# Western roping spur, right boot

## Who needs it and why
Ropers and ranch riders cue the horse by rolling a blunt wheel along its side. The wheel must stay off the horse while the rider leans forward to rope. The side facing away from the horse is on show.

## Boot and strap
- **Boot:** men's large. The heel back is rounded to a 32 mm radius. The boot is 78 mm wide 48 mm ahead of the back and 83 mm wide at 85 mm. About 30 mm of counter is free above the heel block.
- Owners must be able to adjust the fit by a few millimetres.
- Nothing may stand more than 0.3 mm proud against the boot.
- **Strap:** bought separately, in leather 3 to 5 mm thick. Its slit ends pass heads up to 23 mm across.
- In use the strap rises about 10° forward of upright and leans up to 30° inward. It is held straight out from the boot while being attached.

## Wheel
- Turns freely both ways, also with arena sand in it.
- Blunt points at least 3 mm wide and no more than 9 mm apart, centre to centre.
- Centre no more than 5 mm above the spur's lower edge on the boot.
- Reaches no more than 12 mm below that edge and 55 mm behind the boot.

## Strength and mass
- No permanent bend under 100 N on the wheel, including sideways on a point, or 100 N from each strap end.
- At most 250 g without the strap.

## Look and surroundings
- Floral ornament on the outward side, bright against a dark body, that does not rub off. The horse's side is plain.
- Used in rain, sweat and mud; owners wipe and oil it.

## Making
- 2,000 right-hand spurs a year.
- Maker: a saddlery hardware workshop with small batches and skilled hand finishing.
- Small hand-loaded tools only; no large dies for one pattern.
- No product standard applies.

# The design

## What the loads ask for

The hardest case for the wheel's support is 100 N sideways on the rearmost point of the wheel, the rowel. That point lies 49.9 mm behind the boot and 46.5 mm behind the band's outer face, so the root of the shank sees 100 × 46.5 = 4,650 N·mm. Each strap end adds 100 N at the side of the heel, in a direction that changes between fitting and riding.

## Choosing the layout

| Question | Options | Decision |
|---|---|---|
| Body | Cast in one; milled from a block; rolled band with a welded shank | Rolled and welded. Casting needs a dedicated pattern die for each hand. A block for the band alone, 90 × 91 × 25.4 mm, weighs 1.6 kg before cutting. |
| Wheel height | Straight shank; dropped shank | Dropped. A straight shank at mid-band puts the centre 12.7 mm up, against a limit of 5. |
| Strap ends | Fixed buttons; hangers on plain staples; hangers in notches | Hangers in notches. A fixed button cannot follow the strap from 30° inward to straight out. |
| Ornament | Engraved steel; selective plating; soldered silver-coloured sheet | Soldered sheet. Engraving alone gives no bright field, and plating is a thin layer to rub through. |

## A band that fits and can be adjusted

The band is 25.4 mm high and 3.42 mm thick. Its inside follows the boot: a 32 mm radius at the heel, 63 mm at the flanks, then straight arms that open by 4° each. The opening is 78 mm where the arms begin and 83 mm at the tips.

Unhardened S355 can be squeezed or spread by hand tools to suit a boot. The band weighs about 127 g, or 37 g per millimetre of thickness, so a 4.5 mm band would take the spur to about 265 g.

Past the shank's mortise 17.15 mm of height remains. If one side took the whole sideways moment, the stress there would be 4,650 / (17.15 × 3.42² / 6) = 139 MPa. A strap end pulled straight out, 61 mm ahead of the mortise, gives more: 100 × 61 / 33.4 = about 180 MPa, half of S355's yield.

## Dropping the rowel without a weak fork

The shank is 7.94 mm plate. It is 25.4 mm high at the band and falls to a 4.3 mm nose radius. The rowel's centre is 3.8 mm above the band's lower edge.

A 3.2 mm slot leaves two 2.37 mm cheeks. Their weakest section runs from the lower end of the slot's floor across the sloping shank and is 10 mm long. Pushed sideways, the rowel levers against the nose with about 150 N, 18 mm from that section. One cheek alone would see 150 × 18 / (10 × 2.37² / 6) = about 290 MPa, below S355's yield. The rivet ties the second cheek in.

A 2 mm tenon locates the shank. Two fillets of 2.4 mm leg, each 25.4 mm long, carry the load. With the throat dressed to 1 mm, the stress is (4,650 / 7.94) / 25.4 = 23 MPa.

## Rolling with sand in the slot

The rowel is 25.4 mm across with ten points, each 3.9 mm wide. Their centres are 7.8 mm apart at the rim. Points are cut as bars straight across the wheel, so the count is even; eight would sit 9.7 mm apart and miss the limit.

Side play is 3.2 − 2.66 = 0.54 mm and bore clearance 4.8 − 4.5 = 0.3 mm. The slot's floor clears the points by 1 mm, and the slot is open above and below so that dirt can fall out.

The rivet's 4.5 mm journal ends in a shoulder against the inside of the far cheek. Peening the thinner tail therefore cannot pinch the slot shut.

## Letting the strap choose its angle

Each hanger is a strip folded round a 3.6 mm wire staple. The bar slopes 10°, so the hanger leans forward with the strap.

The eye has an outside radius of 3.72 mm. On a plain band the bar's axis would have to stand at least 4.1 mm off the face, and the band's top edge would block the inward lean. An 18.5 mm notch lets the axis sit at 2.7 mm. Its walls also hold the 16 mm hanger to 1.25 mm of sliding each way.

The band's edges are rounded to 0.5 mm, in the notches and round the arm ends too. Left square, those could cut a hand at the strap or the horse's side. The eye reaches only 1.02 mm into the notch, so a 1 mm rounding would leave the walls almost nothing to hold it by.

Under 100 N spread over the hanger's width, the bar taken as simply supported sees 50 × (14.75 − 4) / 4.58 = 117 MPa. With the hanger slid to one side, the nearer leg takes 54 N, 4.9 mm from its weld, and sees 54 × 4.9 / 4.58 = 58 MPa.

The button necks are 7 mm thick and 5.5 mm long for 5 mm leather. With the pull at the neck's outer end, the 4.1 mm stem sees 550 / 6.77 = 81 MPa. At the stem's hole the hanger's two leaves see 100 × 7.03 / (2 × (16 − 6) × 1.52² / 6) = 91 MPa, below the 140 MPa to count on for DC01.

## Materials and processes at 2,000 a year

| Piece | Material | Process and what it asks |
|---|---|---|
| Heel band | S355 | Cut flat, rolled, edges rounded, drilled from outside; one thickness and gentle bends |
| Shank | S355 | Cut from plate; cheeks drilled and slot sawn in one set-up |
| Rowel | C45, unhardened | Cut from sheet, bore reamed; rounded tips and roots |
| Rowel rivet | Stainless 304 | Turned, then peened; a shoulder and a thin tail |
| Staples (2) | S235 wire | Bent twice; inside bend radius of half the wire |
| Hangers (2) | DC01 | Cut, folded, drilled, squeezed shut; soft strip |
| Two buttons | S235 | Turned, then peened into a countersink |
| Button cap | Nickel silver | Domed and coined in one stroke of a small tool |
| Floral overlay | Nickel silver | Cut flat, rolled, then engraved, as engraved lines would kink in the rolls |
| Tip, root and cheek overlays | Nickel silver | Engraved and cut flat |

The overlays are 0.91 mm thick with lines 0.3 mm deep, a third of the sheet. No finished components are bought; plate, strip, wire, bar and sheet come in as stock.

## Assembly, with access in mind

1. Weld the shank into the band and dress the joint.
2. Insert the staples with a scrap of overlay sheet under each bar, which sets the 0.9 mm gap. Weld the legs from inside and grind them flush.
3. Solder on the four flat and curved overlays.
4. Hook the open hangers over the staples, tipped inward through the notches, and squeeze them shut.
5. Peen in both buttons. The outer one goes in with its head bare, so the anvil never touches the cap. Then solder on the cap.
6. Lacquer the silver, grey the steel, then buff the silver.
7. Fit the rowel and peen its rivet. Check the movement and oil.

## Check against the brief

| Target | Verdict |
|---|---|
| Boot shape and 30 mm of counter | Met: 78 to 83 mm opening, 25.4 mm high |
| Adjustable by a few millimetres | To be tested on boots |
| At most 0.3 mm proud inside | Welds and stems are flush as drawn; depends on dressing. Open for the hangers: leaned 30° inward, their backs come (3.72 + 6.7 × sin 30°) / cos 30° − 6.12 = 2 mm inside the band at its top edge. The buyer must give the slope of the boot's side; if it is upright, hangers or staples must change |
| Leather 3 to 5 mm, heads up to 23 mm | Met: 5.5 mm under the heads, which are 16 and 20.5 mm across; a 0.7 mm fillet at the neck takes a little of that room |
| Strap 10° forward, 30° inward to straight out | Forward and straight out met: 10° slope, at least 149.5° outward. Inward, 98° with no boot in the way; 30° on the boot is open, as above |
| Free rolling, also with sand | Free by its clearances; sand to be tested |
| Points at least 3 mm wide, at most 9 mm apart | Met: 3.9 mm behind the rounded corners, 7.8 mm apart |
| Centre at most 5 mm up | Met: 3.8 mm |
| At most 12 mm below, 55 mm behind | Met: about 9 and 50 mm |
| 100 N on wheel and strap ends | Met by calculation; to be proved by test |
| At most 250 g | Met: about 225 g |
| Bright ornament that does not rub off; horse's side plain | Contrast and plain side met; wear to be tested |
| Rain, sweat and mud | To be tested; the greyed steel relies on oil |
| Small tools only | Met: the cap's press tool is small |
| 2,000 a year | Not shown: the hand time per spur must be added up against the workshop's hours |
| Wheel off the horse while leaning forward | To be tried in the saddle |

Some trade-offs remain. A 1,000 N knock would put about 230 MPa into the shank's welds, and the fork and the band would bend. Changing a worn rowel means filing off the rivet's tail. Rounding the edges inside the notches needs care in hand finishing. The floral overlay's thin stems rely on solder over their whole back, because the outer button can rest on them.

design.py (build123d, millimetres) builds the pieces and their assembly, and ends with product, the parts list, where each made piece names the folder of its shop programs. Its other words: bodies: what moves as one, the first standing still; joins: how the copies of a body hold; joints: a tree, each at 0 in the pose drawn; holds_by: the pair that keeps a setting, or hand, or load; lifted: off the floor for this move; stops: copies that meet at the end of a range; order: each copy with the way it comes from, and how far; show: about six seconds of the product at work; set: formed after fitting; posed: set so for the photo, and falls to its stop; yearly: how many are made in a year; spec: the ratings, loads, sizes and flows of such a product.

FILE: design.py
"""Western roper spur for the right boot: greyed steel, with engraved nickel silver overlays on the outer side."""
from math import asin, atan2, cos, degrees, hypot, radians, sin, sqrt

from build123d import *


# Heel band. Its frame: origin inside the heel on the lower edge, arms toward +x. The shank shares it.
band_h = 25.4
band_t = 3.42
heel_r, heel_angle = 32, 57  # inside radius, and the turn to each side of the shank
link = 4  # flat between the two rolled curves
flank_r, flank_angle = 63, 29
arm_l = 38  # the straight end of each arm
arm_cut_back = [(26.5, 0), (35, 11), (arm_l, band_h)]
arm_tip_r = 2.5
edge_r = 0.5  # all round; 1 mm would leave the notch's walls no hold on the hanger's eye
notch_w, notch_floor, notch_r = 18.5, 4.6, 0.8  # the floor lies so far under the staple

# Staples
hinge_at, hinge_slope = (11.3, 18.7), 10  # on the straight arm
wire_d = 3.6
staple_span, staple_stand, staple_r = 29.5, 2.7, 3.6  # so low that the hanger's eye stays between the notch's walls at every angle
staple_leg = staple_stand + band_t
leg_hole_d, leg_sink_d = 4, 5.4  # the holes' play takes up the scatter of the bent span, and the outer countersink clears the bend
plug_depth = 1.2  # the leg's stub is melted down inside the band, fuses with its plain hole so deep and is dressed flush

# Hangers
strip_t, hanger_w = 1.52, 16
hanger_l, hanger_crown, hanger_corner_r = 27.5, 1.5, 1
eye_r = 2.2  # inside
eye_slope, crease_r = 45, 1.2
leaf_gap = 0.02  # the button draws the leaves tight together
button_at = 20
stem_hole_d, stem_sink_d = 4.1, 6  # the button's stem is peened and dressed flush in the back leaf
leaves_t = 2 * strip_t + leaf_gap
hanger_face = leaves_t - eye_r - strip_t  # the outer leaf's face, from the staple's axis
near_lean, far_lean = 12, 7  # inward
swing_in, near_swing_out, far_swing_out = 98, 149.5, 161.5  # from upright, until leaf or button meets the band

# Buttons and cap
head_d, head_h, rim_r, dome_r = 16, 3.4, 0.7, 22
neck_d, neck_l = 7, 5.5
stem_d = 4  # before it is peened
cap_d, cap_rim_r, cap_play = 20.5, 2, 0.1
outer_head_h, ledge_t = 4.6, 1  # the outer button's head fills its cap, and a ledge under the cap's edge takes the strap
petals = 8

# Shank, rowel and rivet
shank_t = 7.94
rowel_at, nose_r, nose_angles = (-37.2, 3.8), 4.3, (137, 312)
shank_back, shank_belly = [(-23, 19), (-9, 23.5)], [(-26, 6.8), (-13, 6.2)]
weld_leg = 2.4  # the fillet weld on each side of the root, dressed hollow, is the blend into the band; its bead is not drawn
root_w = shank_t + 2 * weld_leg
tenon_h, tenon_l, mortise_play = 8, 2, 0.25  # places the shank; a plug weld fills the rest of the mortise
slot_w, slot_x = 3.2, -23.5
rowel_d, rowel_t, points, point_w = 25.4, 2.66, 10, 3.9
point_r, gullet_r, tumbled_r = 0.8, 0.5, 0.5
rivet_head_d, rivet_head_h, rivet_rim = 7.2, 2.6, 0.4
rivet_d, rivet_hole_d, rowel_bore = 4.5, 4.6, 4.8
journal_l = (shank_t + slot_w) / 2  # the rivet's shoulder bears inside the far cheek, so that peening can't close the fork
tail_stem_d, tail_hole_d = 3, 3.1
tail_d, tail_h = 5, 1.5  # peened on the far cheek
cheek_hole_d = 5  # in the overlay, which is placed by hand

# Overlays. An outline is a ring of smooth runs; a fan is its first stroke, its last stroke and the count.
overlay_t, overlay_inset = 0.91, 0.3
corner_r = 0.3  # no needle points to snag or to burn away
cut_w, cut_depth, seed_d = 0.3, 0.3, 0.6
floral_at = 31  # along the band from the shank: the floral overlay's origin, where its outline is drawn square to the band
floral_outline = [
    [(-1.4, 1.5), (-7.4, 0.7), (-14.2, 1), (-19.6, 3.7), (-22.2, 9), (-22.2, 15), (-19.6, 21), (-14.2, 24.5), (-9.9, 23.5), (-7.8, 20), (-7.2, 16.3)],
    [(-4.1, 20.8), (-0.9, 23.6), (2.6, 24.3), (5.6, 22.8), (7.9, 20.3)],
    [(8.3, 22.2), (9.6, 22.5), (11.6, 21.3), (13.3, 19.2)],
    [(15.1, 21), (17.3, 21.5), (18, 20.7), (18.3, 19)],
    [(21.8, 22.5), (26.1, 23.7), (30.7, 22.6), (34.2, 19.5), (37.6, 15.2), (40.9, 12.1), (44.1, 11.5), (46.2, 10.5), (48.4, 8.8), (51.4, 8.6), (52.8, 7.8)],
    [(49.8, 5.3), (45.8, 4.4), (42.1, 5.7), (38.9, 9), (36.8, 12.3)],
    [(36.3, 8), (34.5, 4), (30.7, 1.1), (27, 0.8), (25, 1.8), (24.4, 3.7)],
    [(26.1, 3.9), (27.9, 4)],
    [(29.9, 7.5), (32, 9.3)],
    [(33.8, 13), (33.1, 17), (30.2, 19.8), (26.1, 20.3), (22.3, 18.8)],
    [(23.1, 17.3), (22.8, 14.5)],
    [(24.5, 13), (25.2, 10.5), (23.6, 8), (21.3, 7.3)],
    [(22, 5), (21, 2.8), (18.2, 2.8)],
    [(17, 1.1), (14.6, 0.7), (11.8, 1.4), (10.2, 4)],
    [(8.2, 1.2), (5.6, 0.8), (3.7, 2.2), (2.9, 4.3)],
]
floral_windows = [
    [[(-19.8, 9), (-20, 14), (-18.3, 18), (-15.1, 20), (-11.8, 19), (-9.4, 16.7)],
     [(-13.3, 15.7), (-16, 12.5), (-17.1, 9), (-17.4, 5.5)]],
    [[(-4.4, 3.6), (-8.4, 3.4), (-11.8, 5), (-13.5, 9), (-12.6, 12.5), (-9.9, 13.7), (-8, 11.5), (-7.7, 8), (-8.8, 4.7)],
     [(-5.4, 7), (-4.4, 11), (-5.5, 15.3)],
     [(-4.1, 16), (-2.9, 18), (-1.2, 18.9)],
     [(0.6, 20.5), (2.6, 20.8), (4.8, 19.6)],
     [(2.2, 19), (1.6, 16.7)],
     [(-0.6, 15), (-0.9, 12.3), (1.1, 11.7)],
     [(-0.2, 10), (-0.7, 7.5), (-0.1, 5.3)]],
]
flower_at, seed_ring_r, seeds = (11.6, 12), 1.6, 6
seed_places = [Pos(flower_at) * place for place in (Pos(), *PolarLocations(seed_ring_r, seeds))]
floral_fans = [
    ([(8.2, 12.6), (2.6, 13.2)], [(9, 14.4), (5, 18.2)], 4),  # petals
    ([(10.9, 15), (10, 18.5)], [(13.4, 14.7), (15.9, 18.2)], 5),
    ([(14.9, 13.5), (16.9, 15.3), (19.4, 16.6)], [(14.9, 11.1), (17.2, 9.8), (19.7, 9.2)], 5),
    ([(14.1, 9.5), (15.7, 7.6), (18.1, 6.3)], [(11.6, 8.9), (11.4, 6.3), (12, 3.5)], 5),
    ([(10.1, 9.2), (9.5, 7), (8.1, 4.7)], [(8.4, 11.2), (6, 11.1), (3.6, 10.2)], 5),
    ([(-4.8, 17.6), (0.6, 21.9), (6.1, 20.4)], [(-4.8, 18.6), (0.6, 23), (6.2, 21.3)], 2),  # leaves
    ([(34.4, 12), (32.1, 7.2), (29.1, 4.6)], [(35.7, 12), (33.5, 5), (27.9, 1.9)], 3),
    ([(39.9, 11.6), (42.8, 9.9), (46, 9.4)], [(38.9, 10), (43.7, 6), (50.2, 6.6)], 4),
    ([(-18.2, 20.1), (-12.8, 21.2), (-8.8, 18)], [(-18, 21.3), (-12.5, 22.8), (-8.8, 19.8)], 2),
    ([(-14.9, 10.5), (-10.5, 15.1), (-6.2, 11)], [(23.5, 21.2), (28, 21.8), (33, 18.8)], 2),  # veins of the curl and the stem
    ([(16.4, 13.6), (16.4, 12)], [(21.2, 14.6), (21, 12.2)], 6),  # hatching across two petals
    ([(13.9, 7.5), (15.6, 8.7)], [(16.2, 3), (17.8, 4.2)], 6),
    ([(1.6, 11.7), (8.9, 11.9)], [(14.2, 10.4), (20.8, 7.4)], 2),  # the petals' borders
    ([(5.4, 19.4), (8.1, 17.8), (10.1, 14.4)], [(14, 13.8), (18.1, 18.2), (21.7, 18.7)], 2),
    ([(10.9, 9.3), (10.2, 4.6)], [(0.5, 5.2), (2.6, 4.9)], 2),
]
tip_outline = [[(13, 4), (19.4, 9.3)], [(29, 12), (arm_l, 19.5)], [(arm_l, 0.3)], [(2, 0.3)]]
tip_fans = [
    ([(17.5, 6), (14.8, 3.4), (11, 1.5)], [(19.6, 6.8), (19.8, 4), (19.7, 1.5)], 5),
    ([(20.2, 6.8), (21.5, 1.5)], [(22, 7.7), (27.3, 4.8)], 5),
    ([(23, 8), (25.8, 7.7), (28.5, 6.8)], [(23.5, 9), (29.3, 10.9), (34.3, 14.6)], 3),
]
root_plate = [(-band_t - weld_leg + overlay_inset, 0), (-band_t - weld_leg + overlay_inset, 26), (-19, 26), (-18.3, 0)]
root_fans = [
    ([(-7.4, 4.6), (-11.8, 8.1), (-16, 12.8)], [(-7.7, 6.8), (-12, 13.4), (-17.3, 19.6)], 4),
    ([(-8.6, 9.6), (-11, 13.8), (-14.6, 18.2)], [(-7.1, 8), (-8, 12.5), (-10, 16.5)], 3),
    ([(-6.7, 6), (-7.2, 21)], [(-6.1, 4), (-6.1, 22)], 2),
    ([(-10.5, 6.7), (-8.9, 8.6)], [(-16, 15.3), (-14.2, 17.5)], 7),
]
cheek_plate = [(-20.7, -2), (-23, 22), (-43, 22), (-43, -2)]
cheek_fans = [
    ([(-23.5, 8.4), (-28.8, 6.7), (-32.8, 3.8)], [(-23.5, 10.9), (-29.5, 11.5), (-34.8, 10.6)], 6),
    ([(-24.5, 11.7), (-26.2, 12.7), (-28.3, 13.2)], [(-22.9, 12.2), (-23.5, 14.8), (-24.8, 17.2)], 4),
    ([(-26, 9.1), (-25.7, 11.8)], [(-33.5, 8.6), (-33.1, 11.5)], 6),
]
cap_rings = (1.2, 2.7)
cap_petal = [(7.2, -2.7), (9, 0), (7.2, 2.7)]
cap_fans = [([(4.2, -0.7), (7, -1.5)], [(4.2, 0.7), (7, 1.5)], 3)]


def band_line(out):
    """The near half of the band's plan, so far outside its inner face."""
    with BuildLine() as line:
        heel = JernArc((-out, 0), (0, -1), heel_r + out, heel_angle)
        flat = PolarLine(heel @ 1, link, direction=heel % 1)
        flank = JernArc(flat @ 1, flat % 1, flank_r + out, flank_angle)
        PolarLine(flank @ 1, arm_l, direction=flank % 1)
    return line.wire()


def band_layer(inner, outer):
    """The near half of a wall that follows the band."""
    a, b = band_line(inner), band_line(outer)
    with BuildPart() as layer:
        with BuildSketch():
            with BuildLine():
                add([a, b])
                Line(a @ 0, b @ 0)
                Line(a @ 1, b @ 1)
            make_face()
        extrude(amount=band_h, dir=(0, 0, 1))
    return layer.part


def band_face(along):
    """The plane that touches the near side of the band so far from the shank: x forward, y up, z outward."""
    line = band_line(band_t)
    share = along / line.length
    return Plane(line @ share, x_dir=line % share, z_dir=(line % share).cross(Vector(0, 0, 1)))


# The faces that carry overlays, and the staples' bars (x along the bar, y up the hanger, z outward)
arm_face = band_face(band_line(band_t).length - arm_l)
floral_face = band_face(floral_at)
shank_face = Plane.XZ.offset(shank_t / 2)
hinge = Location(hinge_at, -hinge_slope)
near_bar = Plane(arm_face.location * hinge).offset(staple_stand)
far_bar = Plane(*[Vector(v.X, -v.Y, v.Z) for v in (near_bar.origin, -near_bar.x_dir, near_bar.z_dir)])


def arm_shape():
    """The straight end of an arm, with its notch and its cut-back tip."""
    with BuildSketch() as arm:
        with BuildLine():
            Polyline(arm_cut_back[-1], (0, band_h), (0, 0), arm_cut_back[0])
            ThreePointArc(*arm_cut_back)
        make_face()
        fillet(arm.vertices().sort_by(Axis.X)[-2:], arm_tip_r)
        with Locations(hinge * Pos(0, -notch_floor)):
            Rectangle(notch_w, band_h, align=(Align.CENTER, Align.MIN), mode=Mode.SUBTRACT)
        fillet(arm.vertices().sort_by_distance((*hinge_at, 0))[:4], notch_r)
    return arm.sketch


def make_band():
    with BuildPart() as band:
        add(band_layer(0, band_t))
        with BuildSketch(arm_face):
            Rectangle(arm_l + 1, band_h, align=Align.MIN)
            add(arm_shape(), mode=Mode.SUBTRACT)
        extrude(amount=band_t + 1, both=True, mode=Mode.SUBTRACT)
        # the rounding follows the smooth outline on through the notch and round the tip
        fillet([e for e in band.edges().filter_by(Plane.XY) if abs(e.length - band_t) > 0.01], edge_r)
        with BuildSketch():  # the edges stay square where the shank is welded on
            with Locations((heel_r, 0)):
                Circle(heel_r + band_t)
                Circle(heel_r + band_t / 2, mode=Mode.SUBTRACT)
            Rectangle(2 * band_t, root_w / 2, align=(Align.CENTER, Align.MAX), mode=Mode.INTERSECT)
        extrude(amount=band_h)
        with BuildSketch(Plane.XZ), Locations((-band_t / 2, band_h / 2)):  # the mortise is cut before rolling, so its walls are radial
            Rectangle(2 * band_t, tenon_h + mortise_play)
        revolve(axis=Axis((heel_r, 0, 0), (0, 0, 1)), revolution_arc=degrees((shank_t + mortise_play) / 2 / (heel_r + band_t / 2)), mode=Mode.SUBTRACT)
        with Locations(near_bar.offset(-staple_stand)), GridLocations(staple_span, 0, 2, 1):
            CounterSinkHole(leg_hole_d / 2, leg_sink_d / 2, 2 * band_t, 90)
        mirror(about=Plane.XZ)
    return band.part


def shank_shape():
    """The shank from the side: a round nose, an arched back that sweeps up into the band, a hollow belly and the tenon."""
    top, low = [Vector(rowel_at) + Vector(nose_r, 0).rotate(Axis.Z, a) for a in nose_angles]
    with BuildSketch() as side:
        with BuildLine():
            back = ThreePointArc(top, *shank_back)
            TangentArc(back @ 1, (-band_t, band_h), tangent=back % 1)
            ThreePointArc(top, (rowel_at[0] - nose_r, rowel_at[1]), low)
            belly = ThreePointArc(low, *shank_belly)
            TangentArc(belly @ 1, (-band_t, 0), tangent=belly % 1)
            Line((-band_t, 0), (-band_t, band_h))
        make_face()
        with Locations((-band_t, band_h / 2)):
            Rectangle(2 * tenon_l, tenon_h)
    return side.sketch


def make_shank():
    with BuildPart() as shank:
        with BuildSketch(Plane.XZ):
            add(shank_shape())
        extrude(amount=shank_t / 2, both=True)
        with Locations((slot_x, 0, 0)):
            Box(rowel_d, slot_w, 2 * band_h, align=(Align.MAX, Align.CENTER, Align.CENTER), mode=Mode.SUBTRACT)
        with Locations(shank_face), Locations(rowel_at):
            CounterBoreHole(tail_hole_d / 2, rivet_hole_d / 2, shank_t / 2)
    return shank.part


def rowel_shape():
    with BuildSketch() as star:
        with PolarLocations(0, points // 2):
            Rectangle(rowel_d + 1, point_w)
        Circle(rowel_d / 2, mode=Mode.INTERSECT)
        fillet(star.vertices().sort_by_distance((0, 0, 0))[:points], gullet_r)
        fillet(star.vertices().sort_by_distance((0, 0, 0))[-2 * points:], point_r)
    return star.sketch


def make_rowel():
    with BuildPart() as rowel:
        extrude(rowel_shape(), rowel_t / 2, both=True)
        fillet(rowel.edges().filter_by(Plane.XY), tumbled_r)
        Hole(rowel_bore / 2)
    return rowel.part


def make_rivet():
    """The head bears on z = 0; the peened tail fills its hole in the far cheek."""
    shoulder, grip = overlay_t + journal_l, overlay_t + shank_t
    with BuildPart() as rivet:
        with BuildSketch(Plane.XZ):
            with BuildLine():
                TangentArc((0, rivet_head_h), (rivet_head_d / 2, rivet_rim), tangent=(1, 0))
                Polyline((rivet_head_d / 2, rivet_rim), (rivet_head_d / 2, 0), (rivet_d / 2, 0), (rivet_d / 2, -shoulder),
                         (tail_hole_d / 2, -shoulder), (tail_hole_d / 2, -grip), (tail_d / 2, -grip))
                TangentArc((0, -grip - tail_h), (tail_d / 2, -grip), tangent=(1, 0))
                Line((0, -grip - tail_h), (0, rivet_head_h))
            make_face()
        revolve(axis=Axis.Z)
    return rivet.part


def staple_wire(leg):
    x = staple_span / 2
    with BuildPart() as wire:
        with BuildLine(Plane.XZ):
            FilletPolyline((-x, -leg), (-x, 0), (x, 0), (x, -leg), radius=staple_r)
        with BuildSketch(Plane((-x, 0, -leg))):
            Circle(wire_d / 2)
        sweep()
    return wire.part


def make_staple():
    """As welded in: the end of each leg fills the inner mouth of its hole."""
    with BuildPart() as staple:
        add(staple_wire(staple_leg))
        with Locations((0, 0, -staple_leg)), GridLocations(staple_span, 0, 2, 1):
            Cylinder(leg_hole_d / 2, plug_depth, align=(Align.CENTER, Align.CENTER, Align.MIN))
    return staple.part


def hanger_line():
    """The middle of the strip: down the back leaf, round the eye, through the crease and up the outer leaf."""
    eye, crease, slope = eye_r + strip_t / 2, crease_r + strip_t / 2, radians(eye_slope)
    ramp = (eye * cos(slope) - crease * (1 - cos(slope)) - hanger_face + strip_t / 2) / sin(slope)
    with BuildLine() as line:
        back = Line((hanger_l, -eye), (0, -eye))
        loop = JernArc(back @ 1, back % 1, eye, -180 - eye_slope)
        slant = PolarLine(loop @ 1, ramp, direction=loop % 1)
        bend = JernArc(slant @ 1, slant % 1, crease, eye_slope)
        Line(bend @ 1, (hanger_l, (bend @ 1).Y))
    return line.wire()


def leaf_shape():
    """A hanger from the front, from under its eye to its crowned top."""
    x, corner = hanger_w / 2, hanger_l - hanger_crown
    with BuildSketch() as leaf:
        with BuildLine():
            Polyline((x, corner), (x, -eye_r - 2 * strip_t), (-x, -eye_r - 2 * strip_t), (-x, corner))
            ThreePointArc((-x, corner), (0, hanger_l), (x, corner))
        make_face()
        fillet(leaf.vertices().group_by(Axis.Y)[-1], hanger_corner_r)
    return leaf.sketch


def make_hanger():
    with BuildPart() as hanger:
        with BuildSketch(Plane.XZ.offset(-hanger_l)), Locations((0, -eye_r - strip_t / 2)):
            Rectangle(hanger_w, strip_t)
        sweep(path=Plane.YZ * hanger_line())
        extrude(leaf_shape(), 2 * (eye_r + strip_t), both=True, mode=Mode.INTERSECT)
        with Locations(Location((0, button_at, -eye_r - strip_t), (180, 0, 0))):
            CounterSinkHole(stem_hole_d / 2, stem_sink_d / 2, leaves_t, 90)
    return hanger.part


def button_shape(across, high, dome_edge_r):
    """Half of a button's section. The neck's shoulder bears on y = 0; the peened stem fills the hanger's holes and ends flush with its back."""
    r, top, sink = across / 2, neck_l + high, (stem_sink_d - stem_hole_d) / 2
    with BuildSketch() as half:
        with BuildLine():
            dome = RadiusArc((0, top), (r, top - dome_r + sqrt(dome_r**2 - r**2)), dome_r)
            Polyline(dome @ 1, (r, neck_l), (neck_d / 2, neck_l), (neck_d / 2, 0), (stem_hole_d / 2, 0),
                     (stem_hole_d / 2, sink - leaves_t), (stem_sink_d / 2, -leaves_t), (0, -leaves_t), (0, top))
        make_face()
        fillet(half.vertices().sort_by(Axis.Y)[-2], dome_edge_r)
    return half.sketch


def make_button():
    with BuildPart() as button:
        with BuildSketch(Plane.XZ) as half:
            add(button_shape(head_d, head_h, rim_r))
            fillet([v for v in half.vertices() if abs(v.Y - neck_l) < 0.01], rim_r)
        revolve(axis=Axis.Z)
    return button.part


def make_outer_button():
    with BuildPart() as button:
        with BuildSketch(Plane.XZ) as half:
            add(button_shape(cap_d - 2 * overlay_t - cap_play, outer_head_h, cap_rim_r))
            with Locations((0, neck_l)):
                Rectangle(cap_d / 2, ledge_t, align=Align.MIN)
            fillet([v for v in half.vertices() if abs(v.Y - neck_l) < 0.01], rim_r)
        revolve(axis=Axis.Z)
    return button.part


def strokes(fans):
    """The engraved strokes: each is an arc through three points, or a line through two."""
    edges = []
    for first, last, count in fans:
        for share in [i / (count - 1) for i in range(count)]:
            spots = [Vector(a) * (1 - share) + Vector(b) * share for a, b in zip(first, last)]
            edges.append(Edge.make_three_point_arc(*spots) if len(spots) == 3 else Edge.make_line(*spots))
    return edges


def cut_shapes(fans):
    return [Face(Wire([stroke]).offset_2d(cut_w / 2)) for stroke in strokes(fans)]


def outline(runs):
    """A face within a ring of runs; each starts where the one before it ends."""
    with BuildSketch() as shape:
        with BuildLine():
            for before, run in zip([runs[-1], *runs], runs):
                {1: Line, 2: ThreePointArc}.get(len(run), Spline)(before[-1], *run)
        make_face()
    return shape.face()


def plate_shape(under, area):
    """What an overlay covers of the steel under it."""
    with BuildSketch() as plate:
        add(under)
        add(area, mode=Mode.INTERSECT)
        offset(amount=-overlay_inset - corner_r)
        offset(amount=corner_r)
    return plate.sketch


def tip_shape():
    return plate_shape(arm_shape(), outline(tip_outline))


def root_shape():
    return plate_shape(shank_shape(), Polygon(*root_plate, align=None))


def cheek_shape():
    with BuildSketch() as plate:
        add(plate_shape(shank_shape(), Polygon(*cheek_plate, align=None, mode=Mode.PRIVATE)))
        with Locations(rowel_at):
            Circle(cheek_hole_d / 2, mode=Mode.SUBTRACT)
    return plate.sketch


def engraved_plate(shape, fans):
    with BuildPart() as plate:
        extrude(shape, overlay_t, dir=(0, 0, 1))
        with BuildSketch(Plane.XY.offset(overlay_t)):
            add(cut_shapes(fans))
        extrude(amount=-cut_depth, mode=Mode.SUBTRACT)
    return plate.part


def make_tip_overlay():
    return engraved_plate(tip_shape(), tip_fans)


def make_root_overlay():
    return engraved_plate(root_shape(), root_fans)


def make_cheek_overlay():
    return engraved_plate(cheek_shape(), cheek_fans)


def floral_shape():
    with BuildSketch() as floral:
        add(outline(floral_outline))
        add([outline(window) for window in floral_windows], mode=Mode.SUBTRACT)
        fillet(floral.vertices(), corner_r)
    return floral.sketch

def make_floral_overlay():
    """Cut flat and rolled to the band, so its edges stand square to its face."""
    skin = floral_face.to_local_coords(Shell.extrude(band_line(band_t + overlay_t), (0, 0, band_h)))
    show_side = skin & extrude(floral_shape(), heel_r, both=True)
    under_cuts = floral_face.to_local_coords(band_layer(0, band_t + overlay_t - cut_depth))
    with BuildPart() as cuts:
        with BuildSketch():
            add(cut_shapes(floral_fans))
            with Locations(seed_places):
                Circle(seed_d / 2)
        extrude(amount=heel_r, both=True)
        add(under_cuts, mode=Mode.SUBTRACT)
    with BuildPart() as floral:
        thicken(show_side.faces(), overlay_t)
        add(cuts, mode=Mode.SUBTRACT)
    return floral.part

def cap_line(out):
    """Half of the cap's section, so far outside its hollow side, whose crown is at the origin."""
    dome_angle = degrees(asin((cap_d / 2 - cap_rim_r - overlay_t) / (dome_r - cap_rim_r)))
    with BuildLine() as line:
        dome = JernArc((0, out), (1, 0), dome_r + out, -dome_angle)
        JernArc(dome @ 1, dome % 1, cap_rim_r + out, dome_angle - 90)
    return line.wire()


def cap_layer(inner, outer):
    a, b = cap_line(inner), cap_line(outer)
    with BuildPart() as layer:
        with BuildSketch(Plane.XZ):
            with BuildLine():
                add([a, b])
                Line(a @ 0, b @ 0)
                Line(a @ 1, b @ 1)
            make_face()
        revolve(axis=Axis.Z)
    return layer.part


def cap_pattern():
    """The lines that are coined into the dome."""
    with BuildPart() as pattern:
        with BuildSketch():
            for r in reversed(cap_rings):
                Circle(r + cut_w / 2)
                Circle(r - cut_w / 2, mode=Mode.SUBTRACT)
            with PolarLocations(0, petals):
                SlotArc(Edge.make_three_point_arc(*cap_petal), cut_w)
                add(cut_shapes(cap_fans))
        extrude(amount=head_h, both=True)
        add(cap_layer(overlay_t - cut_depth, 2 * overlay_t), mode=Mode.INTERSECT)
    return pattern.part


def make_cap():
    with BuildPart() as cap:
        add(cap_layer(0, overlay_t))
        add(cap_pattern(), mode=Mode.SUBTRACT)
    return cap.part


foot_x = arm_face.from_local_coords((*arm_cut_back[0], -band_t)).X
rowel_rest = -rowel_shape().bounding_box().min.Y
tilt = degrees(asin(rowel_rest / hypot(foot_x - rowel_at[0], rowel_at[1])) - atan2(rowel_at[1], foot_x - rowel_at[0]))
pose = Pos(foot_x, 0, 0) * Rot(0, tilt, 0) * Pos(-foot_x, 0, 0)
axle = pose * Plane.XZ.location * Pos(rowel_at)
near_hanger = pose * near_bar.location * Rot(-near_lean, 0, 0)
far_hanger = pose * far_bar.location * Rot(-far_lean, 0, 0)
button_seat = Pos(0, button_at, hanger_face)

if __name__ == "__main__":
    staple, hanger = make_staple(), make_hanger()
    assembly = Compound(children=[
        pose * make_band(),  # Heel band-1
        pose * make_shank(),  # Shank-1
        axle * Rot(0, 0, tilt) * make_rowel(),  # Rowel-1
        axle * Pos(0, 0, shank_t / 2 + overlay_t) * make_rivet(),  # Rowel rivet-1
        pose * near_bar.location * staple,  # Staple-1
        pose * far_bar.location * staple,  # Staple-2
        near_hanger * hanger,  # Hanger-1
        far_hanger * hanger,  # Hanger-2
        far_hanger * button_seat * make_button(),  # Button-1
        near_hanger * button_seat * make_outer_button(),  # Outer button-1
        near_hanger * button_seat * Pos(0, 0, neck_l + outer_head_h) * make_cap(),  # Button cap-1
        pose * floral_face.location * make_floral_overlay(),  # Floral overlay-1
        pose * arm_face.location * make_tip_overlay(),  # Tip overlay-1
        pose * shank_face.location * make_root_overlay(),  # Root overlay-1
        pose * shank_face.location * make_cheek_overlay(),  # Cheek overlay-1
    ])


def point(place):
    return list(place.position)


def way(place, local):
    return list((place * Pos(local)).position - place.position)


def hooked_on(hanger, tip=45):
    """The open hanger goes over its staple from outside, tipped inward so that its back leaf passes through the notch."""
    return {"turn": {"at": point(hanger), "axis": way(hanger, (1, 0, 0)), "angle": -tip}, "from": way(hanger * Rot(-tip, 0, 0), (0, -1, 0)), "travel": 40}


# The spur is greyed and oiled as a whole, after welding, peening and soldering and before the rowel goes in; the silver is lacquered for the bath and buffed last
steel = {"material": "mild steel S235", "finish": "#675f5d steel"}
plate_steel = {**steel, "material": "structural steel S355"}
silver = {"material": "nickel silver", "finish": "#e6d7bd nickel silver"}
product = {
    "name": "Western roper spur",
    "yearly": 2000,
    "pieces": {
        "Heel band": {"folder": "heel_band", **plate_steel},
        "Shank": {"folder": "shank", **plate_steel},
        "Rowel": {"folder": "rowel", "material": "steel C45", "finish": "#4d4b4d steel"},
        "Rowel rivet": {"folder": "rowel_rivet", "material": "stainless steel 304", "finish": "#e4dccd stainless steel", "set": True},  # polished to match the silver
        "Staple": {"folder": "staple", **steel, "set": True},  # its stubs are melted down in the band
        "Hanger": {"folder": "hanger", **steel, "material": "steel DC01", "set": True},  # squeezed shut round its staple
        "Button": {"folder": "button", **steel, "set": True},
        "Outer button": {"folder": "outer_button", **steel, "set": True},
        "Button cap": {"folder": "button_cap", **silver},
        "Floral overlay": {"folder": "floral_overlay", **silver},
        "Tip overlay": {"folder": "tip_overlay", **silver},
        "Root overlay": {"folder": "root_overlay", **silver},
        "Cheek overlay": {"folder": "cheek_overlay", **silver},
    },
    "bodies": {
        "frame": ["Heel band-1"],
        "rowel": ["Rowel-1"],
        "outer hanger": ["Hanger-1", "Outer button-1", "Button cap-1"],
        "inner hanger": ["Hanger-2", "Button-1"],
    },
    "joins": [
        ["Shank-1", "Heel band-1", "weld"],  # TIG: a fillet down each side, and a plug over the tenon that is dressed flush
        ["Staple-1", "Heel band-1", "weld"],  # TIG, from inside, with the bar clamped on a scrap of overlay sheet, which sets its height
        ["Staple-2", "Heel band-1", "weld"],
        ["Floral overlay-1", "Heel band-1", "solder"],  # each overlay is clamped down and sweated on with tin-silver over its whole back
        ["Tip overlay-1", "Heel band-1", "solder"],
        ["Root overlay-1", "Shank-1", "solder"],
        ["Cheek overlay-1", "Shank-1", "solder"],
        ["Outer button-1", "Hanger-1", "stake"],  # peened while its head is still bare
        ["Button-1", "Hanger-2", "stake"],
        ["Button cap-1", "Outer button-1", "solder"],
        ["Rowel rivet-1", "Shank-1", "stake"],
    ],
    "joints": [
        {"name": "rowel", "type": "hinge", "on": "frame", "moves": "rowel", "at": point(axle), "axis": [0, -1, 0]},
        {"name": "outer swing", "type": "hinge", "on": "frame", "moves": "outer hanger", "at": point(near_hanger),
         "axis": way(near_hanger, (1, 0, 0)), "range": [near_lean - swing_in, near_lean + near_swing_out], "holds_by": "hand", "posed": True, "lifted": True},
        {"name": "inner swing", "type": "hinge", "on": "frame", "moves": "inner hanger", "at": point(far_hanger),
         "axis": way(far_hanger, (1, 0, 0)), "range": [far_lean - swing_in, far_lean + far_swing_out], "holds_by": "hand", "posed": True, "lifted": True},
    ],
    "stops": [
        {"joint": "outer swing", "at": near_lean - swing_in, "between": ["Hanger-1", "Heel band-1"]},
        {"joint": "outer swing", "at": near_lean + near_swing_out, "between": ["Button cap-1", "Floral overlay-1"]},
        {"joint": "inner swing", "at": far_lean - swing_in, "between": ["Hanger-2", "Heel band-1"]},
        {"joint": "inner swing", "at": far_lean + far_swing_out, "between": ["Button-1", "Heel band-1"]},
    ],
    "order": [
        {"put": ["Heel band-1"]},
        {"put": ["Shank-1"], "from": way(pose, (-1, 0, 0)), "travel": 20},
        {"put": ["Staple-1"], "from": way(pose * near_bar.location, (0, 0, 1)), "travel": 20},
        {"put": ["Staple-2"], "from": way(pose * far_bar.location, (0, 0, 1)), "travel": 20},
        {"put": ["Floral overlay-1"], "from": way(pose * floral_face.location, (0, 0, 1)), "travel": 30},
        {"put": ["Tip overlay-1"], "from": way(pose * arm_face.location, (0, 0, 1)), "travel": 20},
        {"put": ["Root overlay-1", "Cheek overlay-1"], "from": [0, -1, 0], "travel": 50},
        {"put": ["Hanger-1"], **hooked_on(near_hanger)},
        {"put": ["Hanger-2"], **hooked_on(far_hanger)},
        {"put": ["Outer button-1"], "from": way(near_hanger, (0, 0, 1)), "travel": 20},
        {"put": ["Button-1"], "from": way(far_hanger, (0, 0, 1)), "travel": 20},
        {"put": ["Button cap-1"], "from": way(near_hanger, (0, 0, 1)), "travel": 10},
        {"put": ["Rowel-1"], "from": [-1, 0, 0], "travel": 25},
        {"put": ["Rowel rivet-1"], "from": [0, -1, 0], "travel": 20},
    ],
    "show": [
        {"move": {"rowel": 720}, "seconds": 2.5, "steady": True},
        {"move": {"outer swing": 95, "inner swing": 90}, "seconds": 1.5},
        {"move": {"outer swing": -35, "inner swing": -40}, "seconds": 1.5},
        {"move": {"outer swing": 0, "inner swing": 0}, "seconds": 0.7},
    ],
    "spec": {
        "size": [137, 105, 50],
        "grams": 225,
        "loads": [
            {"on": "Rowel-1", "newtons": 100, "way": [0, -1, 0], "at": list(axle.position - Vector(rowel_d / 2, 0, 0))},  # a point pressed sideways on the horse
            {"on": "Rowel-1", "newtons": 100, "way": [1, 0, 0]},
            {"on": "Outer button-1", "newtons": 100, "way": way(near_hanger, (0, 1, 0))},  # the strap's pull
            {"on": "Button-1", "newtons": 100, "way": way(far_hanger, (0, 1, 0))},
        ],
    },
}
